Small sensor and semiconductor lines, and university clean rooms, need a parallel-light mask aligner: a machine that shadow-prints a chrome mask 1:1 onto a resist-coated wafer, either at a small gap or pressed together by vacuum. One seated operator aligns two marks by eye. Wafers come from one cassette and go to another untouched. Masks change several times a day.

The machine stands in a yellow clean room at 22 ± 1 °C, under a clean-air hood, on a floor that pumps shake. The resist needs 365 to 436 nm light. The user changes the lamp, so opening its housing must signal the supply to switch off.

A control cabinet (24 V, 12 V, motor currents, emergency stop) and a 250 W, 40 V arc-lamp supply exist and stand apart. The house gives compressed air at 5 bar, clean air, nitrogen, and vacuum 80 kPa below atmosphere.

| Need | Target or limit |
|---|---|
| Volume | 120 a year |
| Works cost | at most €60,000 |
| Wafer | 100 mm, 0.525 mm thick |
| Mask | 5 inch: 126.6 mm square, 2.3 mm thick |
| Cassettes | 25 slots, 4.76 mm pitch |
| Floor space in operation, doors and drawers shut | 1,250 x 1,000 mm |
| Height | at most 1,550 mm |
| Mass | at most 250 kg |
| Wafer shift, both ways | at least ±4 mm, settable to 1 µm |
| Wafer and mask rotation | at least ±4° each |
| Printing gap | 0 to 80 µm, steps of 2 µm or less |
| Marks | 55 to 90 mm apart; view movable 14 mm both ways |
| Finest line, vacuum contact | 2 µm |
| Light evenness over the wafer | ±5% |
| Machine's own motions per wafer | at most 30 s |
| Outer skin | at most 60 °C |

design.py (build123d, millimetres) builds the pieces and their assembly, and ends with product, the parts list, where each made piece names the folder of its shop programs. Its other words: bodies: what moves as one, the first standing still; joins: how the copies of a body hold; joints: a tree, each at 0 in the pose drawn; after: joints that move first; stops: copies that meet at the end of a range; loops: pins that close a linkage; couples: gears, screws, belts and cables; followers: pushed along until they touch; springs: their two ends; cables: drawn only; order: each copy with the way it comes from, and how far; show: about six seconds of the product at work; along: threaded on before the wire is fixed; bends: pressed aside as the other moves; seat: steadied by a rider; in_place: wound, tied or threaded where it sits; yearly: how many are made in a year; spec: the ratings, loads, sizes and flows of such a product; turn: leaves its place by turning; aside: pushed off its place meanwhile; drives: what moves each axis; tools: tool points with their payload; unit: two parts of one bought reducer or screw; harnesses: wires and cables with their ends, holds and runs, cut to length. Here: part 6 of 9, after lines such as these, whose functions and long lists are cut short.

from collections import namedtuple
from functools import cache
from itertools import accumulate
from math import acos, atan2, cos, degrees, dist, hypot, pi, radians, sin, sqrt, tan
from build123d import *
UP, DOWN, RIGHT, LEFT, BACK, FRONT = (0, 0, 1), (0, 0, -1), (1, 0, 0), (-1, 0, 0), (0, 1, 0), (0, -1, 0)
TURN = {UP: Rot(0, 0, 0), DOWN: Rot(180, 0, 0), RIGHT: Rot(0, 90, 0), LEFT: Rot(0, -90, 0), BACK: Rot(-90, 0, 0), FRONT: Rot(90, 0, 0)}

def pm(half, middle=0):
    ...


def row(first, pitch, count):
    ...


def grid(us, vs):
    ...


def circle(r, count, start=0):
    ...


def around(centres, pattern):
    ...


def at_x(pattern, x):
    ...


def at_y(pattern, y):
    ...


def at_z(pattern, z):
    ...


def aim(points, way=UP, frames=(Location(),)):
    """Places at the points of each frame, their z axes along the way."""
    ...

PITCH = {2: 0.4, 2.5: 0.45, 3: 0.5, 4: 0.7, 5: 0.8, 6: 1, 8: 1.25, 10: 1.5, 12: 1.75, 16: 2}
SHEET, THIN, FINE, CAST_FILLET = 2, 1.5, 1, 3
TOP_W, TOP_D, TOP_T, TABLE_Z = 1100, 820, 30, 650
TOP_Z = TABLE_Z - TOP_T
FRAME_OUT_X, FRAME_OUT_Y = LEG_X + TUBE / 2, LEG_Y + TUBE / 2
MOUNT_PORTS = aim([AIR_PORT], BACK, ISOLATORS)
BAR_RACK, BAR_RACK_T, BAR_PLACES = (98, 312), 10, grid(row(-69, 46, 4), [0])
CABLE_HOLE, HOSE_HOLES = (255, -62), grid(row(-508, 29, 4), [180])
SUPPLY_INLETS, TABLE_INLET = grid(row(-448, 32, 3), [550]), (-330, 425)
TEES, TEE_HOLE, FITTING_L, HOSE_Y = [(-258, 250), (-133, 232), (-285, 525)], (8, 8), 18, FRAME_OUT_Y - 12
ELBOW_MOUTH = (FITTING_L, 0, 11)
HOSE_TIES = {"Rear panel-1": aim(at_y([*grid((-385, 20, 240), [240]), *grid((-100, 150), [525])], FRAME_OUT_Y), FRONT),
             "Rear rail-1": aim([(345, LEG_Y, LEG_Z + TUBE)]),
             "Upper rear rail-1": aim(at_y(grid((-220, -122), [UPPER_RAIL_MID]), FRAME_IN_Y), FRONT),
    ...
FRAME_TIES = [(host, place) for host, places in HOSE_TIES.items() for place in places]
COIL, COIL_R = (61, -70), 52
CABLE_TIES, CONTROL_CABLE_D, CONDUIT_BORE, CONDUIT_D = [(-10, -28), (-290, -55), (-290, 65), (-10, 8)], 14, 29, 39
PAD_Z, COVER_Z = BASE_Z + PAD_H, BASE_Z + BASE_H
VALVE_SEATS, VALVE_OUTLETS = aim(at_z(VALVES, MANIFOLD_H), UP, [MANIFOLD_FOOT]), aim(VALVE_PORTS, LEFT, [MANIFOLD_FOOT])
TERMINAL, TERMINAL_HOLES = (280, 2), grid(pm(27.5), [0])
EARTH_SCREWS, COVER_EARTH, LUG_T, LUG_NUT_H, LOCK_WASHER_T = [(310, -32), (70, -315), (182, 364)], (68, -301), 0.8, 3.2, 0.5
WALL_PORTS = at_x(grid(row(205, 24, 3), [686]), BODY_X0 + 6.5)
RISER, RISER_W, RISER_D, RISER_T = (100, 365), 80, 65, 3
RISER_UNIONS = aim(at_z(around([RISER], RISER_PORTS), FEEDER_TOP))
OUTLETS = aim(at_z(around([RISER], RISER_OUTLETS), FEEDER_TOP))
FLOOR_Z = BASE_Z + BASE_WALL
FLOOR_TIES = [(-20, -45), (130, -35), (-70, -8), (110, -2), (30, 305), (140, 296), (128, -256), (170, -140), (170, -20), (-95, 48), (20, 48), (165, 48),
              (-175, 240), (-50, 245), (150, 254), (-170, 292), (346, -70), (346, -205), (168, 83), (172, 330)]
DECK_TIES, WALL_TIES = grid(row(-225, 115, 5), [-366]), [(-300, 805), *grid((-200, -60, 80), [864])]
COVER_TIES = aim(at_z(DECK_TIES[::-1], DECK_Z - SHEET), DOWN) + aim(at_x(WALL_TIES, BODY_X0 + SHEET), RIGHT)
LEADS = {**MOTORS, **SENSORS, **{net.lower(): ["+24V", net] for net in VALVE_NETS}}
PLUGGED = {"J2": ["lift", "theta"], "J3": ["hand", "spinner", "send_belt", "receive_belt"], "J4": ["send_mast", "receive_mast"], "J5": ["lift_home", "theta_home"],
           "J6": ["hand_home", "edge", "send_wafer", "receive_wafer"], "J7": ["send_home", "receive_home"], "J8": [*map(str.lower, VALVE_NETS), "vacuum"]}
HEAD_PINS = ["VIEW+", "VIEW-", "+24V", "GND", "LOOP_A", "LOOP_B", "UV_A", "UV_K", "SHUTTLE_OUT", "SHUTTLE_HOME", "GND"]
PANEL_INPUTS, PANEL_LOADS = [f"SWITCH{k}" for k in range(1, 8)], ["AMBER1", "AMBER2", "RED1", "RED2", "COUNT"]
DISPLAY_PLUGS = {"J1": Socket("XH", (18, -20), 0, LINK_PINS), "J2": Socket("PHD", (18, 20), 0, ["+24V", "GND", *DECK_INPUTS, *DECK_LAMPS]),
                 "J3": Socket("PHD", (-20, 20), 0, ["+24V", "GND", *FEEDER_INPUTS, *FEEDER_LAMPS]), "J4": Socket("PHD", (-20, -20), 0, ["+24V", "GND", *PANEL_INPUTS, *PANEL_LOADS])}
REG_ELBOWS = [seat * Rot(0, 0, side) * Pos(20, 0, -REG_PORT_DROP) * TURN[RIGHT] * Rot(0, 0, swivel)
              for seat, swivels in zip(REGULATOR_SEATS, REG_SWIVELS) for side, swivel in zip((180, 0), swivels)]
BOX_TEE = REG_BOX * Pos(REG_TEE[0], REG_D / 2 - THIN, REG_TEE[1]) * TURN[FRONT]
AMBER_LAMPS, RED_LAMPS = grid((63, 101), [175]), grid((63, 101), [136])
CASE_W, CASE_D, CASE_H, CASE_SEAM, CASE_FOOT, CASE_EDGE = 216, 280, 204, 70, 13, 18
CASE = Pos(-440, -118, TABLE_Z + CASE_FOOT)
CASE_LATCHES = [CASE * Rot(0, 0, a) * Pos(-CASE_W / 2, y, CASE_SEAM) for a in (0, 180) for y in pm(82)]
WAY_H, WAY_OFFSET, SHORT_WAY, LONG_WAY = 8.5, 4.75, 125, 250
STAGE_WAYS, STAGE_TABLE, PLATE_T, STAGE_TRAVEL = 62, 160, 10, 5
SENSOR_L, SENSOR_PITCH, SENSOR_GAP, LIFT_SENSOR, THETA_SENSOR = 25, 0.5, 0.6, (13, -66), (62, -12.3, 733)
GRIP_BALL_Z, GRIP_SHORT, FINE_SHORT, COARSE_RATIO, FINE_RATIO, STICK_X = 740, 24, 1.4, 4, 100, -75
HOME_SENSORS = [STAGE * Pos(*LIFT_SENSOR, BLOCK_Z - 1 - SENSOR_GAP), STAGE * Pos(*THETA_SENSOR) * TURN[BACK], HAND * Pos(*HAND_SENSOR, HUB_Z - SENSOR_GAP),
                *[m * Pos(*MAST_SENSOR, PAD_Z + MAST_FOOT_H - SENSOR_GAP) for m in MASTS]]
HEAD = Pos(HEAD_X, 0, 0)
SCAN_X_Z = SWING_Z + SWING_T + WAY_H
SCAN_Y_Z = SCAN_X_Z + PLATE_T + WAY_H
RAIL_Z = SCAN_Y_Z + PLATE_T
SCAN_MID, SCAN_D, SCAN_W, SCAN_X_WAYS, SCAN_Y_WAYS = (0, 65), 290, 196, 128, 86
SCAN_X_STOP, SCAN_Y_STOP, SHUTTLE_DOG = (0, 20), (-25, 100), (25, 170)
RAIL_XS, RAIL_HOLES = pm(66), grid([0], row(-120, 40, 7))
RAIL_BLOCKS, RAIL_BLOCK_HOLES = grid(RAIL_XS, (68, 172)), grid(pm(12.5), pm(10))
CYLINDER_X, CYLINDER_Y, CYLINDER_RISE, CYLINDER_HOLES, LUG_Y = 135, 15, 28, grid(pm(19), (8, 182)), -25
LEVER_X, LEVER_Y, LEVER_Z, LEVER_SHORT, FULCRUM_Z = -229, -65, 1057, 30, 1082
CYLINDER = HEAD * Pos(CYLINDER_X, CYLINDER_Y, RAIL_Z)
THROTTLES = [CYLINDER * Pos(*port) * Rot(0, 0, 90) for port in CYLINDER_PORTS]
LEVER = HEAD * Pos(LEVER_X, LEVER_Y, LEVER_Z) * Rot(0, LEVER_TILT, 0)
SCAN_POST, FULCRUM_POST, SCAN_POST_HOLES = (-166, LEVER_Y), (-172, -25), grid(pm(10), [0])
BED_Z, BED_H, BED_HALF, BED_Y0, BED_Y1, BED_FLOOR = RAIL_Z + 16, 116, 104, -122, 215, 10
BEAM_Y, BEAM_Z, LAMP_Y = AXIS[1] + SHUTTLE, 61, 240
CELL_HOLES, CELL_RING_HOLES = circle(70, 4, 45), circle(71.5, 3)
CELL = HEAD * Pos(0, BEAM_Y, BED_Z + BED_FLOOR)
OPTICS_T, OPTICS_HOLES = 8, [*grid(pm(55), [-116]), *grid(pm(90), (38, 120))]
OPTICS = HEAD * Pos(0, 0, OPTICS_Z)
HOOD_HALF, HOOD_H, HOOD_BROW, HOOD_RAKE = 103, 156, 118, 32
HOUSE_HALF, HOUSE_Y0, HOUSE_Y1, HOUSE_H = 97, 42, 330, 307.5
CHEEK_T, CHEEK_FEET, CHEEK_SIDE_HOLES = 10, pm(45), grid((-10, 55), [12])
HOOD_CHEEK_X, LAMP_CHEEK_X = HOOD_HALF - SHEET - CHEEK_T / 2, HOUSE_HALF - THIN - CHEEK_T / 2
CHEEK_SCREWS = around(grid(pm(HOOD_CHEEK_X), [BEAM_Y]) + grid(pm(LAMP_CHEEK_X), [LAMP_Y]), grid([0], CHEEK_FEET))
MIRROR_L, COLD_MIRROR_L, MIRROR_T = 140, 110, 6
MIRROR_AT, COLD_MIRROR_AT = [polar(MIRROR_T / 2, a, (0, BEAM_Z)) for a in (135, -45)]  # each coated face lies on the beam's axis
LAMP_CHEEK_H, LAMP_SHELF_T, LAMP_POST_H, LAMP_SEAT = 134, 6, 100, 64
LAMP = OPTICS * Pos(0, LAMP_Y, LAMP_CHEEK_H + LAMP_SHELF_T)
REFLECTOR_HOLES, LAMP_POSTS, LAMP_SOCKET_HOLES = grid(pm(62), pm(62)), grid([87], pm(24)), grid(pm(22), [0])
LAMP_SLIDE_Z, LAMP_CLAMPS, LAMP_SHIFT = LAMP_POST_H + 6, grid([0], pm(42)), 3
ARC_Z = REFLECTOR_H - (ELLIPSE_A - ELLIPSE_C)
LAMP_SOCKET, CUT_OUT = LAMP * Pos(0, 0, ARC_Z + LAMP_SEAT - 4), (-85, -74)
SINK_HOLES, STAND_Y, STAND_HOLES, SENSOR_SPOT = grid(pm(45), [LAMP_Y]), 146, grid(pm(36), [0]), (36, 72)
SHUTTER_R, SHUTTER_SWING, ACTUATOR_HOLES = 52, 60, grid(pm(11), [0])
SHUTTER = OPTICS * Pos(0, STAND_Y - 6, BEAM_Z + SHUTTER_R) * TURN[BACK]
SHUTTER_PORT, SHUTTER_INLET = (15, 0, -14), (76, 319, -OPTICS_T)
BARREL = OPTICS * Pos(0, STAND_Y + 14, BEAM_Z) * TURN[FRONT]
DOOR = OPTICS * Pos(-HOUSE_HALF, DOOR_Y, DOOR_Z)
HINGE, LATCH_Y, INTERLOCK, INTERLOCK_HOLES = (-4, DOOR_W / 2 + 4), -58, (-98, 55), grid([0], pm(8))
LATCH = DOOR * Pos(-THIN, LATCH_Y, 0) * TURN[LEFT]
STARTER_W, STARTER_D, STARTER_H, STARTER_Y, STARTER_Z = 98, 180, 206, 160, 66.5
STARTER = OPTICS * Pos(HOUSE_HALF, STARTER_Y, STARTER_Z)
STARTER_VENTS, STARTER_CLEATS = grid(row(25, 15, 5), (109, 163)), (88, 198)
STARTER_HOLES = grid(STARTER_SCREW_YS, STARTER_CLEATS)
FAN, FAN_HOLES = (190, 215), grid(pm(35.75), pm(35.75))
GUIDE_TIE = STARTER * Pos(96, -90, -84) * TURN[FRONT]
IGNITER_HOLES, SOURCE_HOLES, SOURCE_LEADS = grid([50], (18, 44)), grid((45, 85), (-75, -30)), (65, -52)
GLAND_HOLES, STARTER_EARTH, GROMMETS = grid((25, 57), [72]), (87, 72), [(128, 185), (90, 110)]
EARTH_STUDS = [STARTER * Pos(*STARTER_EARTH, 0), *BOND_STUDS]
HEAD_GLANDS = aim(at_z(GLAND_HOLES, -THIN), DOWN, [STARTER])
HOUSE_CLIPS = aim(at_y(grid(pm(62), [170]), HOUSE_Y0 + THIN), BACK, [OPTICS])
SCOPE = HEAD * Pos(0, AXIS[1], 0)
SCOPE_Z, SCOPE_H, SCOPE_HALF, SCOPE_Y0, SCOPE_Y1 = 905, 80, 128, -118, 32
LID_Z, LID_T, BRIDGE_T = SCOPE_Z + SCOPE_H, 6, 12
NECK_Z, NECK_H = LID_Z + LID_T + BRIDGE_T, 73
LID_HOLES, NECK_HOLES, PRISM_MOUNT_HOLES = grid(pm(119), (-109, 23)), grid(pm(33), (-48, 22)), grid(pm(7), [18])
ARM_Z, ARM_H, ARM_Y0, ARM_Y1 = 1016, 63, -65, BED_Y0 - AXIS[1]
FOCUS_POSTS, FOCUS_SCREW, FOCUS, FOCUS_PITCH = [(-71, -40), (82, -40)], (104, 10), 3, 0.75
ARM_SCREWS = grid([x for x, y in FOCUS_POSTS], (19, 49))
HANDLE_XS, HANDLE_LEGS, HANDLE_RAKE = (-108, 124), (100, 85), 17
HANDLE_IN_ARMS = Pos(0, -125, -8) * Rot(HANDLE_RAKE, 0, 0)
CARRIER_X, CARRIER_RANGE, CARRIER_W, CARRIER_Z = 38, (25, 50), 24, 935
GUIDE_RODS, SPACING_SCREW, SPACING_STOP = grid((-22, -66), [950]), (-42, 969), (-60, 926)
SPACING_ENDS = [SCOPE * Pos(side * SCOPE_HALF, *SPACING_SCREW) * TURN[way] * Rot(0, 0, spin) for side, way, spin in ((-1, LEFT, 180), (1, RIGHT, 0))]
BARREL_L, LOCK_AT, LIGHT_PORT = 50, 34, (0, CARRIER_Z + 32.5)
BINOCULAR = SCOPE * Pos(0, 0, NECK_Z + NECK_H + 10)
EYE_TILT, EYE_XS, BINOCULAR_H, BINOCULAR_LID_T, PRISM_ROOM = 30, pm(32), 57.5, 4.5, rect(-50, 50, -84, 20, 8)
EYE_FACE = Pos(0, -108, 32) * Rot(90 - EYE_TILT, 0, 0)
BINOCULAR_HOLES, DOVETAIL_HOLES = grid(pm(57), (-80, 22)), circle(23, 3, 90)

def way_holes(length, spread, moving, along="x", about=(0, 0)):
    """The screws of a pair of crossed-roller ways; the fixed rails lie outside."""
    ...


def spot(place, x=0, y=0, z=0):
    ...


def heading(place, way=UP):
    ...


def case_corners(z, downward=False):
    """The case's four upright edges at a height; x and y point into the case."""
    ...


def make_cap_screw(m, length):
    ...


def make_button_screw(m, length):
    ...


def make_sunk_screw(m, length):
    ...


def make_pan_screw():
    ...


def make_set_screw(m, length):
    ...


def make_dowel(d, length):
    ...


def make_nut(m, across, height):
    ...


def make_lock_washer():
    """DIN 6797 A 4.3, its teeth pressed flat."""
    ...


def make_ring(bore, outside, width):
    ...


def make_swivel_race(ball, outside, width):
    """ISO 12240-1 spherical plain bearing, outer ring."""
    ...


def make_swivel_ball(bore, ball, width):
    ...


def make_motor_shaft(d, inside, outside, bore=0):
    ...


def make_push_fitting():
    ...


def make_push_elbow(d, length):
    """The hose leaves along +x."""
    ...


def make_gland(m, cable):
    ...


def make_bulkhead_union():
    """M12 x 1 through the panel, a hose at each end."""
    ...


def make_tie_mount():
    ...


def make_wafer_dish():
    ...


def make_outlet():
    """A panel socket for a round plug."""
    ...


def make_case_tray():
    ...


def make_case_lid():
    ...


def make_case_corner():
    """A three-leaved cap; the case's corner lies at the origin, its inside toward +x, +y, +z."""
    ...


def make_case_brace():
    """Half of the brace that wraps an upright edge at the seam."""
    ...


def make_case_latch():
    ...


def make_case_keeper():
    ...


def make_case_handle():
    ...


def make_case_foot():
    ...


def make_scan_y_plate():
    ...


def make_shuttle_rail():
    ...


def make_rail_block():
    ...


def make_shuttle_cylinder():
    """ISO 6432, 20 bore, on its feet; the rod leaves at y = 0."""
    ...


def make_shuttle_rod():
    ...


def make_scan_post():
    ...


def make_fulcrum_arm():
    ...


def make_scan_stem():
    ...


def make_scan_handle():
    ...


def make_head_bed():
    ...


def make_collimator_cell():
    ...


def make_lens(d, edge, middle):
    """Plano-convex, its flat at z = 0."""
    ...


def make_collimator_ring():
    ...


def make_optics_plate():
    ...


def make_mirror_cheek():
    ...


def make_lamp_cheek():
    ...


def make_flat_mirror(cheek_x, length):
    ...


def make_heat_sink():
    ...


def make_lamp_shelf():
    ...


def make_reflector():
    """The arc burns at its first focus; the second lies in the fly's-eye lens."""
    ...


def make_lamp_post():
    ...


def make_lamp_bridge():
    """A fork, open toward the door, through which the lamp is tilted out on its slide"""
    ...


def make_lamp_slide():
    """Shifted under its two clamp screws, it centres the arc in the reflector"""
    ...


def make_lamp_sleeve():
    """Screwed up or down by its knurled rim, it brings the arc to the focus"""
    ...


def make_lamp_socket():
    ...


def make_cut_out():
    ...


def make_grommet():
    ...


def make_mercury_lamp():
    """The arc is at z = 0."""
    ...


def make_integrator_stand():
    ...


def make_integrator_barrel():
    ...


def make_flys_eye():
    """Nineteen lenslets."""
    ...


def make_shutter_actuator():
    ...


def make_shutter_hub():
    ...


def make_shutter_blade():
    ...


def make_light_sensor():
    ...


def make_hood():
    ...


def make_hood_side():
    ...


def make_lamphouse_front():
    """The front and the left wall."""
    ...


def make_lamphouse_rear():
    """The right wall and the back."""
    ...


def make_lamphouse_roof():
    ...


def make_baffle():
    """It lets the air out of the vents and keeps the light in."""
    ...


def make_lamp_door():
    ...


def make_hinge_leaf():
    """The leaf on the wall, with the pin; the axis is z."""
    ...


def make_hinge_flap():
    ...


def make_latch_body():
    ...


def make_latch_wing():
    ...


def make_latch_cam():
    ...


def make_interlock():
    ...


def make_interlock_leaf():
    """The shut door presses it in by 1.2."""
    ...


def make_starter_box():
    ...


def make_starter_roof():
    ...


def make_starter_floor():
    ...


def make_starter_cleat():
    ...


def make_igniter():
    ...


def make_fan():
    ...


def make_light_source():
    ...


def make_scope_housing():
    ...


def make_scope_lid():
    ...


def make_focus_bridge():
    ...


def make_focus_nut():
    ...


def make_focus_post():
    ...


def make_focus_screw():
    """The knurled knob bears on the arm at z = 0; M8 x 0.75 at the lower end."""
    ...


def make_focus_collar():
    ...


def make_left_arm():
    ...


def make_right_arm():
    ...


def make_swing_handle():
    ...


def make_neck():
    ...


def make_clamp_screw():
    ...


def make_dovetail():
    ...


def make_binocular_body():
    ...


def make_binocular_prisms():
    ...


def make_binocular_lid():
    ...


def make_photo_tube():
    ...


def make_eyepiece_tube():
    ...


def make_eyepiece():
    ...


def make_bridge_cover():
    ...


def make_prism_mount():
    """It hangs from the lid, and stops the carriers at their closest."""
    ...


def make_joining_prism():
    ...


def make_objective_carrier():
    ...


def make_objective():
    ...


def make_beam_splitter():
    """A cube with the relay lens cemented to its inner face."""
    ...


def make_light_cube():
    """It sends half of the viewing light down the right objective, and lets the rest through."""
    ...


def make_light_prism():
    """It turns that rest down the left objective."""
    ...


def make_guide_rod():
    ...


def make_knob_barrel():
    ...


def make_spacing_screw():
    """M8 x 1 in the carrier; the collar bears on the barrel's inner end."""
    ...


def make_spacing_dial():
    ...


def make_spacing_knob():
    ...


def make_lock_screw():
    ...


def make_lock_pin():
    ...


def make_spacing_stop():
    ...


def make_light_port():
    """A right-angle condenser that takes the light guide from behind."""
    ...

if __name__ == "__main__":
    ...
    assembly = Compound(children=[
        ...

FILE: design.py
        HEAD * Pos(0, 0, SCAN_Y_Z) * make_scan_y_plate(),  # Scan Y plate-1
        HEAD * Pos(*SCAN_POST, RAIL_Z) * make_scan_post(),  # Scan post-1
        *[p * make_cap_screw(5, 20) for p in aim(at_z(around([SCAN_POST], SCAN_POST_HOLES), SCAN_Y_Z), DOWN, [HEAD])],  # Cap screw M5x20
        HEAD * Pos(LEVER_X, LEVER_Y, LEVER_Z) * make_swivel_race(13, 16, 5),  # Lever race-1
        LEVER * make_swivel_ball(8, 13, 8),  # Lever ball-1
        LEVER * make_scan_stem(),  # Scan stem-1
        LEVER * make_scan_handle(),  # Scan handle-1
        *[p * make_cap_screw(4, 12) for p in aim(at_z(way_holes(LONG_WAY, SCAN_Y_WAYS, True, "y", SCAN_MID), SCAN_X_Z + PLATE_T + WAY_H + PLATE_T - 4.5), UP, [HEAD])],  # Cap screw M4x12
        HEAD * Pos(*FULCRUM_POST, FULCRUM_Z) * make_fulcrum_arm(),  # Fulcrum arm-1
        *[p * make_sunk_screw(4, 16) for p in aim(at_z(around([FULCRUM_POST], SCAN_POST_HOLES), FULCRUM_Z + 8), UP, [HEAD])],  # Sunk screw M4x16
        *[p * make_shuttle_rail() for p in aim(at_z(grid(RAIL_XS, [SCAN_MID[1]]), RAIL_Z), UP, [HEAD])],  # Shuttle rail
        *[p * make_rail_block() for p in aim(at_z(RAIL_BLOCKS, RAIL_Z), UP, [HEAD])],  # Rail block
        *[p * make_cap_screw(3, 12) for p in aim(at_z(around(grid(RAIL_XS, [SCAN_MID[1]]), RAIL_HOLES), RAIL_Z + 5.5), UP, [HEAD])],  # Cap screw M3x12
        # Head bed and microscope
        HEAD * Pos(0, 0, BED_Z) * make_head_bed(),  # Head bed-1
        HEAD * Pos(*SHUTTLE_DOG, BED_Z + BED_FLOOR - 32) * make_dowel(8, 32),  # Shuttle dog-1
        SCOPE * Pos(0, 0, ARM_Z) * make_left_arm(),  # Left arm-1
        SCOPE * Pos(0, 0, ARM_Z) * make_right_arm(),  # Right arm-1
        *[p * make_cap_screw(6, 25) for p in aim(at_y(around([(0, ARM_Z)], ARM_SCREWS), BED_Y0 + 12), BACK, [HEAD])],  # Cap screw M6x25
        CELL * make_collimator_cell(),  # Collimator cell-1
        *[p * make_cap_screw(3, 16) for p in aim(at_z(CELL_HOLES, -BED_FLOOR), DOWN, [CELL])],  # Cap screw M3x16
        CELL * Pos(0, 0, 10) * make_lens(136, 7, 22),  # Collimator lens-1
        CELL * Pos(0, 0, 17) * make_collimator_ring(),  # Collimator ring-1
        *[p * make_cap_screw(3, 8) for p in aim(at_z(CELL_RING_HOLES, 19), UP, [CELL])],  # Cap screw M3x8
        *[p * make_ring(12, 21, 57) for p in aim(at_z(FOCUS_POSTS, ARM_Z), UP, [SCOPE])],  # Focus bush
        SCOPE * Pos(0, 0, ARM_Z) * HANDLE_IN_ARMS * make_swing_handle(),  # Swing handle-1
        *[p * make_set_screw(4, 8) for p in aim([(x, leg - 8, -13) for x, leg in zip(HANDLE_XS, HANDLE_LEGS)], DOWN, [SCOPE * Pos(0, 0, ARM_Z) * HANDLE_IN_ARMS])],  # Set screw M4x8
        SCOPE * Pos(0, 0, SCOPE_Z) * make_scope_housing(),  # Scope housing-1
        *[p * make_guide_rod() for p in aim(at_x(GUIDE_RODS, 0), RIGHT, [SCOPE])],  # Guide rod
        SCOPE * Pos(-CARRIER_X, 0, CARRIER_Z) * make_objective_carrier(),  # Objective carrier-1
        SCOPE * Pos(-CARRIER_X, 0, CARRIER_Z + 10) * make_beam_splitter(),  # Beam splitter-1
        SCOPE * Pos(-CARRIER_X, 0, CARRIER_Z + 25) * make_light_prism(),  # Light prism-1
        SCOPE * Pos(CARRIER_X, 0, CARRIER_Z) * make_objective_carrier(),  # Objective carrier-2
        SCOPE * Pos(CARRIER_X, 0, CARRIER_Z + 10) * Rot(0, 0, 180) * make_beam_splitter(),  # Beam splitter-2
        SCOPE * Pos(CARRIER_X, 0, CARRIER_Z + 25) * make_light_cube(),  # Light cube-1
        SCOPE * Pos(-CARRIER_X, 0, CARRIER_Z) * make_objective(),  # Objective-1
        SPACING_ENDS[0] * make_spacing_screw(),  # Spacing screw-1
        SPACING_ENDS[0] * make_knob_barrel(),  # Left barrel-1
        SCOPE * Pos(-CARRIER_RANGE[1] - CARRIER_W / 2, *SPACING_STOP) * TURN[LEFT] * make_spacing_stop(),  # Spacing stop-1
        SPACING_ENDS[0] * Pos(3, 0, LOCK_AT) * TURN[RIGHT] * make_lock_pin(),  # Lock pin-1
        SPACING_ENDS[0] * Pos(0, 0, BARREL_L + 0.03) * make_spacing_dial(),  # Spacing dial-1
        SPACING_ENDS[0] * Pos(0, 0, BARREL_L + 10.03) * make_spacing_knob(),  # Spacing knob-1
        *[p * make_set_screw(4, 12) for p in aim([(14.985, 0, BARREL_L + 19.03)], RIGHT, [SPACING_ENDS[0]])],  # Set screw M4x12
        SCOPE * Pos(CARRIER_X, 0, CARRIER_Z) * make_objective(),  # Objective-2
        SPACING_ENDS[1] * make_spacing_screw(),  # Spacing screw-2
        SPACING_ENDS[1] * make_knob_barrel(),  # Right barrel-1
        SCOPE * Pos(CARRIER_RANGE[1] + CARRIER_W / 2, *SPACING_STOP) * TURN[RIGHT] * make_spacing_stop(),  # Spacing stop-2
        SPACING_ENDS[1] * Pos(3, 0, LOCK_AT) * TURN[RIGHT] * make_lock_screw(),  # Lock screw-1
        SPACING_ENDS[1] * Pos(0, 0, BARREL_L + 0.03) * make_spacing_dial(),  # Spacing dial-2
        SPACING_ENDS[1] * Pos(0, 0, BARREL_L + 10.03) * make_spacing_knob(),  # Spacing knob-2
        *[p * make_set_screw(4, 12) for p in aim([(14.985, 0, BARREL_L + 19.03)], RIGHT, [SPACING_ENDS[1]])],  # Set screw M4x12
        SCOPE * Pos(0, 0, LID_Z) * make_scope_lid(),  # Scope lid-1
        SCOPE * Pos(0, 0, LID_Z) * make_prism_mount(),  # Prism mount-1
        *[p * make_sunk_screw(3, 12) for p in aim(at_z(PRISM_MOUNT_HOLES, LID_Z + LID_T), UP, [SCOPE])],  # Sunk screw M3x12
        SCOPE * Pos(0, 0, LID_Z - 40) * make_joining_prism(),  # Joining prism-1
        SCOPE * Pos(*FOCUS_SCREW, LID_Z + LID_T) * make_focus_nut(),  # Focus nut-1
        SCOPE * Pos(0, 0, LID_Z + LID_T) * make_focus_bridge(),  # Focus bridge-1
        *[p * make_focus_post() for p in aim(at_z(FOCUS_POSTS, NECK_Z), UP, [SCOPE])],  # Focus post
        SCOPE * Pos(0, 0, NECK_Z) * make_neck(),  # Neck-1
        *[p * make_sunk_screw(5, 25) for p in aim(at_z(NECK_HOLES + FOCUS_POSTS, LID_Z), DOWN, [SCOPE])],  # Sunk screw M5x25
        SCOPE * Pos(17.975, 0, NECK_Z + 43) * TURN[RIGHT] * make_clamp_screw(),  # Clamp screw-1
        *[p * make_sunk_screw(4, 12) for p in aim(at_z(LID_HOLES, LID_Z + LID_T), UP, [SCOPE])],  # Sunk screw M4x12
        *[p * make_button_screw(8, 12) for p in aim(at_z(FOCUS_POSTS, ARM_Z + 57 + FOCUS), UP, [SCOPE])],  # Button screw M8x12
        SCOPE * Pos(*FOCUS_SCREW, ARM_Z - 7.03) * make_focus_collar(),  # Focus collar-1
        SCOPE * Pos(*FOCUS_SCREW, ARM_Z + ARM_H) * make_focus_screw(),  # Focus screw-1
        *[p * make_set_screw(3, 4) for p in aim([(FOCUS_SCREW[0] + 7.98, FOCUS_SCREW[1], ARM_Z - 3.53)], RIGHT, [SCOPE])],  # Set screw M3x4
        BINOCULAR * make_binocular_body(),  # Binocular body-1
        BINOCULAR * make_dovetail(),  # Dovetail-1
        *[p * make_cap_screw(3, 12) for p in aim(at_z(DOVETAIL_HOLES, -6), DOWN, [BINOCULAR])],  # Cap screw M3x12
        BINOCULAR * Pos(0, 0, 12) * make_binocular_prisms(),  # Binocular prisms-1
        BINOCULAR * Pos(0, 0, BINOCULAR_H) * make_binocular_lid(),  # Binocular lid-1
        *[p * make_sunk_screw(3, 10) for p in aim(at_z(BINOCULAR_HOLES, BINOCULAR_H + BINOCULAR_LID_T), UP, [BINOCULAR])],  # Sunk screw M3x10
        BINOCULAR * Pos(0, 0, BINOCULAR_H + BINOCULAR_LID_T) * make_photo_tube(),
        *[p * make_eyepiece_tube() for p in aim(at_z(grid(EYE_XS, [0]), 0), UP, [BINOCULAR * EYE_FACE])],  # Eyepiece tube

        BINOCULAR * EYE_FACE * make_bridge_cover(),  # Bridge cover-1
        *[p * make_cap_screw(3, 12) for p in aim(at_z(grid([0], pm(9)), 6), UP, [BINOCULAR * EYE_FACE])],  # Cap screw M3x12
        *[p * make_eyepiece() for p in aim(at_z(grid(EYE_XS, [0]), 42), UP, [BINOCULAR * EYE_FACE])],  # Eyepiece
        *[p * make_cap_screw(3, 12) for p in aim(at_z(around(RAIL_BLOCKS, RAIL_BLOCK_HOLES), BED_Z + BED_FLOOR - 2), UP, [HEAD])],  # Cap screw M3x12
        CYLINDER * make_shuttle_cylinder(),  # Shuttle cylinder-1
        HEAD * Pos(CYLINDER_X, CYLINDER_Y, RAIL_Z + CYLINDER_RISE) * TURN[BACK] * make_shuttle_rod(),  # Shuttle rod-1
        HEAD * Pos(CYLINDER_X, LUG_Y, RAIL_Z + CYLINDER_RISE) * TURN[BACK] * make_nut(8, 13, 4),  # Rod nut-1
        *[p * make_cap_screw(5, 12) for p in aim(at_z(around([(CYLINDER_X, CYLINDER_Y)], CYLINDER_HOLES), RAIL_Z + 4), UP, [HEAD])],  # Cap screw M5x12
        *[p * make_push_elbow(5, 4) for p in THROTTLES],  # Throttle
        # Illuminator
        OPTICS * make_optics_plate(),  # Optics plate-1
        OPTICS * Pos(*SHUTTER_INLET) * TURN[DOWN] * make_bulkhead_union(),  # Shutter union-1
        OPTICS * Pos(0, LAMP_Y, 0) * make_heat_sink(),  # Heat sink-1
        *[p * make_cap_screw(4, 10) for p in aim(at_z(SINK_HOLES, 4), UP, [OPTICS])],  # Cap screw M4x10
        *[p * make_mirror_cheek() for p in aim(at_z(grid(pm(HOOD_CHEEK_X), [BEAM_Y]), 0), UP, [OPTICS])],  # Mirror cheek
        *[p * make_lamp_cheek() for p in aim(at_z(grid(pm(LAMP_CHEEK_X), [LAMP_Y]), 0), UP, [OPTICS])],  # Lamp cheek
        OPTICS * Pos(0, BEAM_Y, 0) * Pos(0, *MIRROR_AT) * Rot(45, 0, 0) * make_flat_mirror(HOOD_CHEEK_X, MIRROR_L),  # Turning mirror-1
        OPTICS * Pos(0, LAMP_Y, 0) * Pos(0, *COLD_MIRROR_AT) * Rot(45, 0, 0) * make_flat_mirror(LAMP_CHEEK_X, COLD_MIRROR_L),  # Cold mirror-1
        *[p * make_cap_screw(4, 10) for p in aim(at_z(CHEEK_SCREWS, 4.5 - OPTICS_T), DOWN, [OPTICS])],  # Cap screw M4x10
        OPTICS * Pos(0, STAND_Y, 0) * make_integrator_stand(),  # Integrator stand-1
        BARREL * make_integrator_barrel(),  # Integrator barrel-1
        *[p * make_set_screw(4, 12) for p in aim([(36.98, STAND_Y, BEAM_Z)], RIGHT, [OPTICS])],  # Set screw M4x12
        BARREL * Pos(0, 0, 3) * make_flys_eye(),  # Flys-eye lens-1
        BARREL * Pos(0, 0, 40) * make_lens(42, 3, 6),  # Condenser lens-1
        SHUTTER * make_shutter_actuator(),  # Shutter actuator-1
        SHUTTER * make_motor_shaft(4, 19, 28),  # Shutter shaft-1
        *[p * make_cap_screw(3, 16) for p in aim(at_z(ACTUATOR_HOLES, 12), UP, [SHUTTER])],  # Cap screw M3x16
        SHUTTER * Pos(*SHUTTER_PORT) * TURN[RIGHT] * make_push_fitting(),  # Actuator fitting-2
        SHUTTER * Pos(0, 0, 17) * make_shutter_hub(),  # Shutter hub-1
        SHUTTER * Pos(0, 0, 26) * make_shutter_blade(),  # Shutter blade-1
        *[p * make_set_screw(3, 5) for p in aim([(7, 0, 21.5)], RIGHT, [SHUTTER])],  # Set screw M3x5
        *[p * make_cap_screw(4, 12) for p in aim(at_z(around([(0, STAND_Y)], STAND_HOLES), 4.5 - OPTICS_T), DOWN, [OPTICS])],  # Cap screw M4x12
        OPTICS * Pos(*SENSOR_SPOT, 0) * make_light_sensor(),  # Light sensor-1
        *[p * make_cap_screw(4, 10) for p in aim(at_z([SENSOR_SPOT], 3), UP, [OPTICS])],  # Cap screw M4x10
        LAMP * make_lamp_shelf(),  # Lamp shelf-1
        *[p * make_lamp_post() for p in aim(at_z(LAMP_POSTS, 0), UP, [LAMP])],  # Lamp post
        *[p * make_sunk_screw(4, 12) for p in aim(at_z(LAMP_POSTS, -LAMP_SHELF_T), DOWN, [LAMP])],  # Sunk screw M4x12
        *[p * make_cap_screw(4, 12) for p in aim(at_z(grid(pm(LAMP_CHEEK_X), CHEEK_FEET), 0), UP, [LAMP])],  # Cap screw M4x12
        LAMP * make_reflector(),  # Reflector-1
        *[p * make_cap_screw(4, 8) for p in aim(at_z(REFLECTOR_HOLES, 2), UP, [LAMP])],  # Cap screw M4x8
        LAMP * Pos(0, 0, LAMP_POST_H) * make_lamp_bridge(),  # Lamp bridge-1
        *[p * make_cap_screw(4, 12) for p in aim(at_z(LAMP_POSTS, LAMP_POST_H + 6), UP, [LAMP])],  # Cap screw M4x12
        LAMP * Pos(0, 0, LAMP_SLIDE_Z) * make_lamp_slide(),  # Lamp slide-1
        *[p * make_clamp_screw() for p in aim(at_z(LAMP_CLAMPS, LAMP_SLIDE_Z - 25), UP, [LAMP])],  # Clamp screw
        LAMP_SOCKET * Pos(0, 0, -8) * make_lamp_sleeve(),  # Lamp sleeve-1
        *[p * make_set_screw(3, 4) for p in aim([(-20, 0, LAMP_SLIDE_Z + 18)], LEFT, [LAMP])],  # Set screw M3x4
        LAMP_SOCKET * make_lamp_socket(),  # Lamp socket-1
        LAMP * Pos(0, 0, ARC_Z) * make_mercury_lamp(),  # Mercury lamp-1
        LAMP * Pos(0, 0, ARC_Z - LAMP_SEAT - LUG_T) * TURN[DOWN] * make_nut(4, 7, LUG_NUT_H),  # Lug nut-1
        LAMP * Pos(*CUT_OUT, 0) * make_cut_out(),  # Thermal cut-out-1
        *[p * make_cap_screw(4, 12) for p in aim(at_z(LAMP_SOCKET_HOLES, 28), UP, [LAMP_SOCKET])],  # Cap screw M4x12
        *[p * make_cap_screw(4, 12) for p in aim(at_z(OPTICS_HOLES, -4.5), UP, [OPTICS])],  # Cap screw M4x12
        OPTICS * make_lamphouse_front(),  # Lamphouse front-1
        OPTICS * make_lamphouse_rear(),  # Lamphouse rear-1
        *[p * make_baffle() for p in [OPTICS * Pos(0, HOUSE_Y0 + THIN, 0), OPTICS * Pos(0, HOUSE_Y1 - THIN, 0) * Rot(0, 0, 180)]],  # Baffle
        OPTICS * Pos(0, 0, HOUSE_H) * make_lamphouse_roof(),  # Lamphouse roof-1
        DOOR * make_lamp_door(),  # Lamp door-1
        DOOR * Pos(*HINGE, 0) * make_hinge_leaf(),  # Hinge leaf-1
        DOOR * Pos(*HINGE, 0) * make_hinge_flap(),  # Hinge flap-1
        LATCH * make_latch_body(),  # Latch body-1
        LATCH * make_latch_wing(),  # Latch wing-1
        LATCH * Pos(0, 0, -THIN - 3) * make_nut(16, 19, 3),  # Latch nut-1
        LATCH * make_latch_cam(),  # Latch cam-1
        *[p * make_button_screw(4, 8) for p in aim([(0, 0, -8)], DOWN, [LATCH])],  # Button screw M4x8
        DOOR * Pos(THIN, *INTERLOCK) * make_interlock(),  # Door interlock-1
        DOOR * Pos(THIN, *INTERLOCK) * make_interlock_leaf(),  # Interlock leaf-1
        *[p * make_pan_screw() for p in aim(at_x(around([INTERLOCK], INTERLOCK_HOLES), 0), LEFT, [DOOR])],  # Pan screw M3x6
        OPTICS * Pos(HOUSE_HALF, *FAN) * TURN[RIGHT] * make_fan(),  # Fan-1
        *[p * make_button_screw(4, 8) for p in aim(at_x(around([FAN], FAN_HOLES), HOUSE_HALF - THIN), LEFT, [OPTICS])],  # Button screw M4x8
        STARTER * Pos(0, 0, -THIN) * make_starter_floor(),  # Starter floor-1
        STARTER * make_starter_box(),  # Starter box-1
        STARTER * Pos(0, 0, STARTER_H) * make_starter_roof(),  # Starter roof-1
        *[p * make_starter_cleat() for p in aim(at_x(grid([0], STARTER_CLEATS), 0), UP, [STARTER])],  # Starter cleat
        STARTER * make_igniter(),  # Igniter-1
        *[p * make_button_screw(4, 8) for p in aim(at_z(IGNITER_HOLES, -THIN), DOWN, [STARTER])],  # Button screw M4x8
        STARTER * Pos(0, 0, -THIN) * make_light_source(),  # Viewing lamp-1
        *[p * make_button_screw(4, 8) for p in aim(at_z(SOURCE_HOLES, 0), UP, [STARTER])],  # Button screw M4x8
        *[p * make_button_screw(4, 6) for p in aim(at_x(STARTER_HOLES[:2], -THIN - LOCK_WASHER_T) + at_x(STARTER_HOLES[2:], -THIN), LEFT, [STARTER])],  # Button screw M4x6
        *[p * make_button_screw(4, 8) for p in aim(at_x(around([(LAMP_Y, 0)], CHEEK_SIDE_HOLES), -HOUSE_HALF), LEFT, [OPTICS])],  # Button screw M4x8
        *[p * make_button_screw(4, 8) for p in aim(at_x(around([(LAMP_Y, 0)], CHEEK_SIDE_HOLES), HOUSE_HALF), RIGHT, [OPTICS])],  # Button screw M4x8
        OPTICS * make_hood(),  # Hood-1
        *[p * make_hood_side() for p in aim(at_z(grid(pm(HOOD_HALF - SHEET / 2), [0]), 0), UP, [OPTICS])],  # Hood side
        *[p * make_button_screw(4, 8) for p in aim(at_x(around([(BEAM_Y, 0)], CHEEK_SIDE_HOLES), -HOOD_HALF), LEFT, [OPTICS])],  # Button screw M4x8
        *[p * make_button_screw(4, 8) for p in aim(at_x(around([(BEAM_Y, 0)], CHEEK_SIDE_HOLES), HOOD_HALF), RIGHT, [OPTICS])],  # Button screw M4x8
        *[p * make_tie_mount() for p in [GUIDE_TIE, *HOUSE_CLIPS]],  # Guide clip
        *[p * make_grommet() for p in aim(at_x(GROMMETS, HOUSE_HALF), RIGHT, [OPTICS])],  # Grommet
        HEAD_GLANDS[0] * make_gland(16, 6.2),  # Signal gland-1
        HEAD_GLANDS[1] * make_gland(16, 8.2),  # Head gland-1
        *[p * make_nut(16, 22, 5) for p in aim(at_z(GLAND_HOLES, 0), UP, [STARTER])],  # Gland nut
        *[p * make_lock_washer() for p in aim([(0, 0, -THIN)], DOWN, EARTH_STUDS) + aim(at_x(STARTER_HOLES[:2], -THIN), LEFT, [STARTER])],  # Lock washer
        *[p * make_cap_screw(4, 10) for p in aim([(0, 0, -THIN - LOCK_WASHER_T)], DOWN, EARTH_STUDS)],  # Earth screw
        *[p * make_nut(4, 7, LUG_NUT_H) for p in aim([(0, 0, 0), (0, 0, LUG_NUT_H + LUG_T)], UP, EARTH_STUDS)],  # Lug nut
        OUTLETS[0] * make_outlet(),  # Signal outlet-1
        OUTLETS[1] * make_outlet(),  # Lamp outlet-1
        *[p * make_nut(16, 19, 3) for p in aim([(0, 0, -RISER_T)], DOWN, OUTLETS)],  # Outlet nut
        SCOPE * Pos(SCOPE_HALF, *LIGHT_PORT) * make_light_port(),  # Light port-1
        # Accessory case and wafer dish
        CASE * make_case_tray(),  # Case tray-1
        *[p * make_case_foot() for p in aim(at_z(grid(pm(CASE_W / 2 - 42), pm(CASE_D / 2 - 50)), 0), UP, [CASE])],  # Case foot
        *[p * make_case_corner() for p in case_corners(0)],  # Case corner
        *[p * make_case_brace() for p in case_corners(CASE_SEAM, True)],  # Case brace
        *[p * make_case_latch() for p in CASE_LATCHES],  # Case latch
        CASE * make_case_lid(),  # Case lid-1
        *[p * make_case_corner() for p in case_corners(CASE_H, True)],  # Case corner
        *[p * make_case_brace() for p in case_corners(CASE_SEAM)],  # Case brace
        *[p * make_case_keeper() for p in CASE_LATCHES],  # Case keeper
        CASE * Pos(0, -20, CASE_H) * make_case_handle(),  # Case handle-1
        Pos(490, -140, TABLE_Z) * make_wafer_dish(),  # Wafer dish-1
    ])


# ---------------------------------------------------------------- product
CREAM, GREY, SLATE, BLACK = "#dbd9cd paint", "#706e6d paint", "#565b5c paint", "#17191b paint"
BRIGHT, STEEL, ZINC = "aluminium", "stainless steel", "zinc steel"
BLACK_ANODISED, BLACKENED = "black anodised aluminium", "blackened steel"
S235, DC01, C45, SS303, SS304, SS630 = "mild steel S235", "steel DC01", "steel C45", "stainless steel 303", "stainless steel 304", "stainless steel 17-4PH"
AL6061, AL5052, A356, ACETAL = "aluminium 6061-T6", "aluminium 5052-H32", "aluminium A356", "acetal (POM)"

# Each size of screw with what it fastens and how many do, in the order of the assembly's lines
STANDARD = {"Cap": "ISO4762", "Button": "ISO7380", "Sunk": "ISO10642", "Pan": "ISO7045", "Set": "ISO4026"}
SCREWS = {
    "Button screw M3x5": [("guard", 2), ("hatch", 4)],
    "Button screw M3x8": [("mode box", 2)],
    "Button screw M4x6": [("runner", 4), ("channel", 4), ("starter", 4)],
    "Button screw M4x8": [("catch", 8), ("cam", 1), ("fan", 4), ("igniter", 2), ("viewing lamp", 4), ("lamphouse", 4), ("hood", 4)],
    "Button screw M4x16": [("box", 4)],
    "Button screw M5x10": [("panel box", 4)],
    "Button screw M8x12": [("focus stop", 2)],
    "Cap screw M2x6": [("belt motor", 4)],
    "Cap screw M2.5x8": [("spinner motor", 4)],
    "Cap screw M2.5x10": [("theta actuator", 4)],
    "Cap screw M3x8": [("spinner bracket", 4), ("cell ring", 3)],
    "Cap screw M3x10": [("x gib", 4), ("x way", 6), ("y gib", 4), ("y way", 6), ("lift nut", 3), ("elevator nut", 4), ("scan x way", 6), ("scan y way", 6)],
    "Cap screw M3x12": [("rail", 14), ("dovetail", 3), ("bridge cover", 2), ("block", 16)],
    "Cap screw M3x14": [("belt bracket", 4)],
    "Cap screw M3x16": [("tee", 3), ("seat", 3), ("terminal", 2), ("box tee", 1), ("tangent block", 2), ("cell", 4), ("actuator", 2)],
    "Cap screw M3x20": [("spinner slide", 4), ("valve", 20)],
    "Cap screw M4x8": [("reflector", 4)],
    "Cap screw M4x10": [("sink", 2), ("cheek", 8), ("sensor", 1)],
    "Cap screw M4x12": [("x table", 6), ("y table", 6), ("socket", 4), ("scan x table", 6), ("scan y table", 6), ("stand", 2), ("lamp shelf", 4), ("lamp bridge", 2),
        ("lamp socket", 2), ("optics", 6)],
    "Cap screw M4x16": [("theta bracket", 2), ("track", 8)],
    "Cap screw M4x20": [("theta ring", 4)],
    "Cap screw M4x25": [("housing", 4)],
    "Cap screw M5x12": [("riser", 2), ("cylinder", 4)],
    "Cap screw M5x16": [("panel post", 4), ("fulcrum post", 2)],
    "Cap screw M5x20": [("grip stand", 4), ("mast foot", 4), ("track foot", 8), ("scan post", 2)],
    "Cap screw M5x25": [("manifold", 2)],
    "Cap screw M6x10": [("air mount", 8)],
    "Cap screw M6x16": [("grip arm", 3)],
    "Cap screw M6x25": [("mask plate", 3), ("arm", 4)],
    "Cap screw M8x16": [("caster", 16)],
    "Cap screw M8x20": [("sole", 16)],
    "Cap screw M8x25": [("post", 3), ("column", 6)],
    "Pan screw M3x6": [("board", 6), ("display", 4), ("face", 6), ("counter", 2), ("interlock", 2)],
    "Set screw M3x4": [("gear set", 1), ("pinion set", 2), ("hub plug", 2), ("pulley set", 2), ("holder plug", 1), ("collar set", 1), ("sleeve set", 1)],
    "Set screw M3x5": [("shutter set", 1)],
    "Set screw M4x8": [("x preload", 6), ("y preload", 6), ("shelf set", 1), ("handle set", 2)],
    "Set screw M4x12": [("knob set", 2), ("barrel set", 1)],
    "Sunk screw M3x5": [("hand", 4)],
    "Sunk screw M3x8": [("lift motor", 4), ("star", 3)],
    "Sunk screw M3x10": [("elevator motor", 8), ("keeper", 4), ("binocular", 4)],
    "Sunk screw M3x12": [("hand motor", 4), ("holder", 4), ("prism mount", 2)],
    "Sunk screw M4x12": [("platform", 4), ("mast cap", 2), ("platform", 4), ("mast cap", 2), ("lid", 4), ("lamp post", 2)],
    "Sunk screw M4x16": [("fulcrum arm", 2)],
    "Sunk screw M5x25": [("bridge", 6)],
    "Sunk screw M6x14": [("spindle", 4)],
}


def made(folder, material, finish, **more):
    return {"folder": folder, "material": material, "finish": finish, **more}


def bought(name, **more):
    return {"bought": name, **more}


def hard_dowel(d, length):
    return bought(f"hardened dowel pin ISO 8734 {d} x {length}, ground m6", finish="steel", material="bearing steel 100Cr6", grams=round(7.85e-3 * pi * d**2 / 4 * length, 1))


def thread(d, points, way, length, pitch=None, male=False):
    return [{"male": male, "d": d, "pitch": pitch or PITCH[d], "from": list(p), "to": [a + length * b for a, b in zip(p, way)]} for p in points]


def way_threads(length):
    return thread(4, at_z(grid(row(-0.4 * length, 0.4 * length, 3), [-WAY_OFFSET]), WAY_H), DOWN, 8)


def n(name, first, last=None):
    """The names of copies 1 to first, or first to last."""
    return [f"{name}-{k}" for k in (range(first, last + 1) if last else range(1, first + 1))]


LAST_TIES = list(accumulate((1, 2 + len(CABLE_TIES), len(FRAME_TIES), len(FLOOR_TIES), len(COVER_TIES), 2)))
TOP_MOUNTS, FRAME_MOUNTS, FLOOR_MOUNTS, COVER_MOUNTS, PANEL_MOUNTS = [n("Tie mount", before + 1, last) for before, last in zip(LAST_TIES, LAST_TIES[1:])]


def screws(use):
    """The names of the screws that have this use."""
    copies = {size: [what for what, count in uses for _ in range(count)] for size, uses in SCREWS.items()}
    return [f"{size}-{k}" for size, uses in copies.items() for k, what in enumerate(uses, 1) if what == use]


def joined(copies, hosts, how):
    """The copies shared out evenly among the hosts."""
    return [[copy, hosts[k * len(hosts) // len(copies)], how] for k, copy in enumerate(copies)]


def put(copies, way=None, travel=30):
    step = {"put": [copies] if isinstance(copies, str) else copies}
    return {**step, "from": list(way), "travel": travel} if way else step


def joint(name, kind, on, moves, at, axis, span=None, **more):
    return {"name": name, "type": kind, "on": on, "moves": moves, "at": at, "axis": list(axis), **({"range": span} if span else {}), **more}


def stops(name, span, low, high=None):
    return [{"joint": name, "at": at, "between": pair} for at, pair in zip(span, (low, high or low))]


def end(copy, place, way=UP, at=(0, 0, FITTING_L), by="fitting"):
    return {"on": copy, "by": by, "at": spot(place, *at), "out": heading(place, way)}


def line(name, kind, d, start, run, finish, after, holds=None):
    """A harness of one hose or cable."""
    return {"name": name, "after": after, "ends": {"a": start, "b": finish}, "holds": holds or {}, "runs": [["a", *run, "b"]],
            "cables": [{"kind": kind, "d": d, "from": "a", "to": "b"}]}


def hose(name, start, run, finish, after, colour="black", holds=None):
    return line(name, f"{colour} PU hose 6x4", 6, start, run, finish, after, holds)


def table_hose(name, start, run, finish, **holds):
    return hose(name, start, run, finish, "Regulator nut-5", holds=holds)


def tee(k, way):
    return end(f"Tee-{k}", aim(at_y(TEES, HOSE_Y))[k - 1], way, [FITTING_L * a for a in way])


def frame_tie(host, k, along, aside=(0, 0, 0)):
    """A tie on a mount of a piece of the frame."""
    first = [copy for copy, place in FRAME_TIES].index(host)
    return {"tie": FRAME_MOUNTS[first + k - 1], "at": spot(Pos(*aside) * HOSE_TIES[host][k - 1], z=10), "along": along}


def isolator(k):
    return end(f"Mount fitting-{k}", MOUNT_PORTS[k - 1])


def through_top(k):
    return [[*HOSE_HOLES[k - 1], z] for z in (675, TABLE_Z, 600)]


def supply(name, start, k, length):
    (x, y), (inlet, z) = HOSE_HOLES[k - 1], SUPPLY_INLETS[k - 1]
    run = [length, *through_top(k), [x + 25, y - 5, 575], [inlet, y + 45, z], [inlet, 320, z]]
    return hose(name, start, run, end(f"Supply inlet-{k}", Pos(inlet, FRAME_OUT_Y, z) * TURN[FRONT]), "@cover")


def elbow(copy, place):
    return end(copy, place, RIGHT, ELBOW_MOUTH)


def regulator_inlet(k):
    return elbow(f"Regulator elbow-{2 * k - 1}", REG_ELBOWS[2 * k - 2])


def regulator_outlet(k):
    return elbow(f"Regulator elbow-{2 * k}", REG_ELBOWS[2 * k - 1])


def regulator_steps(numbers, way, travel):
    """Each regulator gets its elbows on the bench, and is then put in."""
    return [step for k in numbers for step in (
        {"group": f"regulator {k}", "steps": [put([f"Regulator-{k}", f"Regulator knob-{k}"]), put(f"Regulator elbow-{2 * k - 1}", LEFT), put(f"Regulator elbow-{2 * k}", RIGHT)]},
        put(f"@regulator {k}", way, travel))]


def box_tee(way):
    return end("Tee-4", BOX_TEE * Pos(0, 0, 12), way, [FITTING_L * a for a in way])


def wall_union(k, way):
    return end(f"Wall union-{k}", aim(WALL_PORTS, LEFT)[k - 1], way, (0, 0, FITTING_L if way == UP else -9))


def riser(k, way):
    return end(f"Riser union-{k}", RISER_UNIONS[k - 1], way, (0, 0, FITTING_L if way == UP else -9))


def valve_outlet(k):
    return end(f"Valve fitting-{k}", VALVE_OUTLETS[k - 1])


def pilot_hose(name, start, run, finish, after, holds=None, kind="black PU hose 4x2.5"):
    return line(name, kind, 4, start, run, finish, after, holds)


def lead(copy, place, at, way):
    return end(copy, place, way, at, "lead")


def hanging(copy, place):
    """A plug that hangs on its line until the supply is connected."""
    return {**end(copy, place, UP, (0, 0, 0), "mould"), "drawn": copy}


def floor_tie(k, along=RIGHT, aside=0):
    x, y = FLOOR_TIES[k - 1]
    return {"tie": FLOOR_MOUNTS[k - 1], "at": [x - aside * along[1], y + aside * along[0], FLOOR_Z + 11], "along": along}


def top_tie(k, along, d=CONTROL_CABLE_D):
    x, y = CABLE_TIES[k - 1]
    return {"tie": TOP_MOUNTS[k + 1], "at": [x, y, TOP_Z - 6 - d / 2], "along": along}


def cover_ties(numbers, aside):
    return {f"c{k}": {"tie": COVER_MOUNTS[k - 1], "at": spot(COVER_TIES[k - 1], *((0, aside) if k <= len(DECK_TIES) else (aside, 0)), 9), "along": LEFT if k <= len(DECK_TIES) else BACK}
            for k in numbers}


def breakout(at, along):
    return {"at": at, "along": along}


def gland(copy, place):
    return {"by": copy, "at": spot(place, z=15), "along": heading(place)}


def tags(copy, place, at, way, across, pitch):
    return {**end(copy, place, way, at, "solder"), "row": heading(place, across), "pitch": pitch}


def hoses(name, kind, d, pairs, holds, runs, after):
    """Hoses that share their way; each runs from a to b of its name."""
    return {"name": name, "after": after, "ends": {f"{key} {side}": e for key, pair in pairs.items() for side, e in zip("ab", pair)}, "holds": holds, "runs": runs,
            "cables": [{"kind": kind, "d": d, "from": f"{key} a", "to": f"{key} b"} for key in pairs]}


def braided(*via):
    return {"via": list(via), "cover": "braid"}


def plugged(name, ref, size, amps, ends, holds, *runs):
    """The units' own leads, in turn, to the pins of one plug on the interface board."""
    colours = {4: ("black", "green", "red", "blue"), 3: ("brown", "black", "blue"), 2: ("red", "black")}
    leads = [(net, f"{unit}.{pin}", colour) for unit in PLUGGED[ref] for pin, (net, colour) in enumerate(zip(LEADS[unit], colours[len(LEADS[unit])]), 1)]
    return {"name": name, "after": screws("board")[0], "ends": {"board": {"board": "Interface board-1", "ref": ref}, **dict(zip(PLUGGED[ref], ends))}, "holds": holds, "runs": list(runs),
            "wires": [[net, f"board.{k}", to, f"{size} {colour}", amps] for k, (net, to, colour) in enumerate(leads, 1)]}


def controls(name, ref, after, units, holds, *runs):
    """Keys, switches and lamps, each with its end and the nets of its tags; 24 V and ground go on from one to the next."""
    last, wires = {net: f"board.{k}" for k, net in enumerate(DISPLAY_PLUGS[ref].pins, 1)}, []
    for unit, (_, nets) in units.items():
        for tag, net in enumerate(nets, 1):
            wires.append([net, last[net], f"{unit}.{tag}", f"AWG26 {RAIL_COLOURS.get(net, 'white')}", 0.2 if net in RAIL_COLOURS else 0.05])
            last[net] = f"{unit}.{tag}"
    return {"name": name, "after": after, "ends": {"board": {"board": "Display board-1", "ref": ref}, **{unit: e for unit, (e, _) in units.items()}}, "holds": holds, "runs": list(runs), "wires": wires}


def outlet(k, way):
    """The plug on a socket of the riser, or the solder cups under it."""
    copy, place, poles = ("Signal outlet-1", "Lamp outlet-1")[k], OUTLETS[k], (12, 4)[k]
    if way == UP:
        return end(copy, place, UP, (0, 0, 16), f"M17 {poles}")
    return {**end(copy, place, DOWN, (0, 0, -14), "solder"), "pins": {str(pin): spot(place, *at, -14) for pin, at in enumerate(circle(5.5, poles), 1)}}


def head_wire(pin, start, finish, kind="flex"):
    net = HEAD_PINS[pin - 1]
    return [net, start, finish, f"AWG{18 if 'VIEW' in net else 24} {kind} {RAIL_COLOURS.get(net, 'white')}", 4.2 if "VIEW" in net else 0.1]


def lamp_wires(starts, finishes):
    return [[net, a, b, f"1.5 mm2 silicone {colour}", amps] for (net, colour, amps), a, b in zip(LAMP_CORES, starts, finishes)]


VACUUM_BAR, AIR_BAR = -0.8, 3.4


def passage(start, finish, bore, bar=VACUUM_BAR):
    return {"of": "air", "bar": bar, "in": start, "out": finish, "bore": bore}


def home_sensor(k):
    return lead(f"Home sensor-{k}", HOME_SENSORS[k - 1], (0, 0, -SENSOR_L), DOWN)


def stud_steps(k, outside, inside):
    return [put(f"Lock washer-{k}", outside), put(f"Earth screw-{k}", outside), *[put(nut, inside, 12) for nut in n("Lug nut", 2 * k - 8, 2 * k - 7)]]


def earth_ring(k, at, way, axis=UP):
    return {"on": f"Earth screw-{k}", "by": "ring M4", "at": list(at), "out": way, "row": axis}


def lamp_terminal(side):
    return {"on": "Lamp terminal-1", "by": "fork", "at": [TERMINAL[0], TERMINAL[1] + 5 * side[1], PAD_Z + 10], "out": side,
            "pins": {str(k): [x, TERMINAL[1] + 5 * side[1], PAD_Z + 10] for k, x in enumerate(pm(5.5, TERMINAL[0]), 1)}}


RAIL_COLOURS, LAMP_CORES = {"+24V": "red", "GND": "black"}, [("LAMP+", "brown", 6.5), ("LAMP-", "blue", 6.5), ("PE", "green-yellow", 0)]
PANEL_LAMPS = dict(zip(PANEL_LOADS, zip(n("Amber lamp", 2) + n("Red lamp", 2), AMBER_LAMPS + RED_LAMPS)))
BELOW, ABOVE = [(0, 0, z) for z in pm(4)]  # two hoses on one mount
HANK_YS = row(COIL[1] + 10.5, -7, 4)
HANK_TIES = {f"tie{k}": {"tie": "Tie mount-2", "at": [COIL[0], y, TOP_Z - 9], "along": LEFT} for k, y in enumerate(HANK_YS)}
HANK_TURNS = [step for k in (1, 2, 3) for step in (305 + 12 * k, *at_y(around([(COIL[0], TOP_Z - 9 - COIL_R)], circle(COIL_R, 8, 90)[1:]), HANK_YS[k] + 3.5), f"tie{k}")]
GRIP_TILT = round(degrees(atan2(STAGE_TRAVEL, sqrt(GRIP_SHORT**2 - STAGE_TRAVEL**2))), 1)
SPACING = [x - CARRIER_X for x in CARRIER_RANGE]
LANES = list(enumerate(("send", "receive"), 1))

product = {
    "name": "Parallel-light mask aligner",
    "yearly": 120,
    "pieces": {
        # Table
        "Leg": made("leg", S235, CREAM),
        "Side rail": made("side_rail", S235, CREAM),
        "Upper side rail": made("upper_side_rail", S235, CREAM),
        "Rear rail": made("rear_rail", S235, CREAM),
        "Frame post": made("frame_post", S235, CREAM),
        "Upper rear rail": made("upper_rear_rail", S235, CREAM),
        "Mount pad": made("mount_pad", S235, CREAM),
        "Leg cap": made("leg_cap", S235, CREAM),
        "Foot plate": made("foot_plate", S235, CREAM),
        "Caster pad": made("caster_pad", S235, CREAM),
        "Bar rack": made("bar_rack", S235, CREAM, threads=thread(16, at_z(BAR_PLACES, 0), UP, BAR_RACK_T)),
        "Drawer hanger": made("drawer_hanger", DC01, CREAM),
        "Drawer header": made("drawer_header", S235, CREAM),
        "Header cap": made("header_cap", S235, CREAM),
        "Regulator bracket": made("regulator_bracket", S235, CREAM),
        "Side panel": made("side_panel", DC01, CREAM),
        "Rear panel": made("rear_panel", DC01, CREAM),
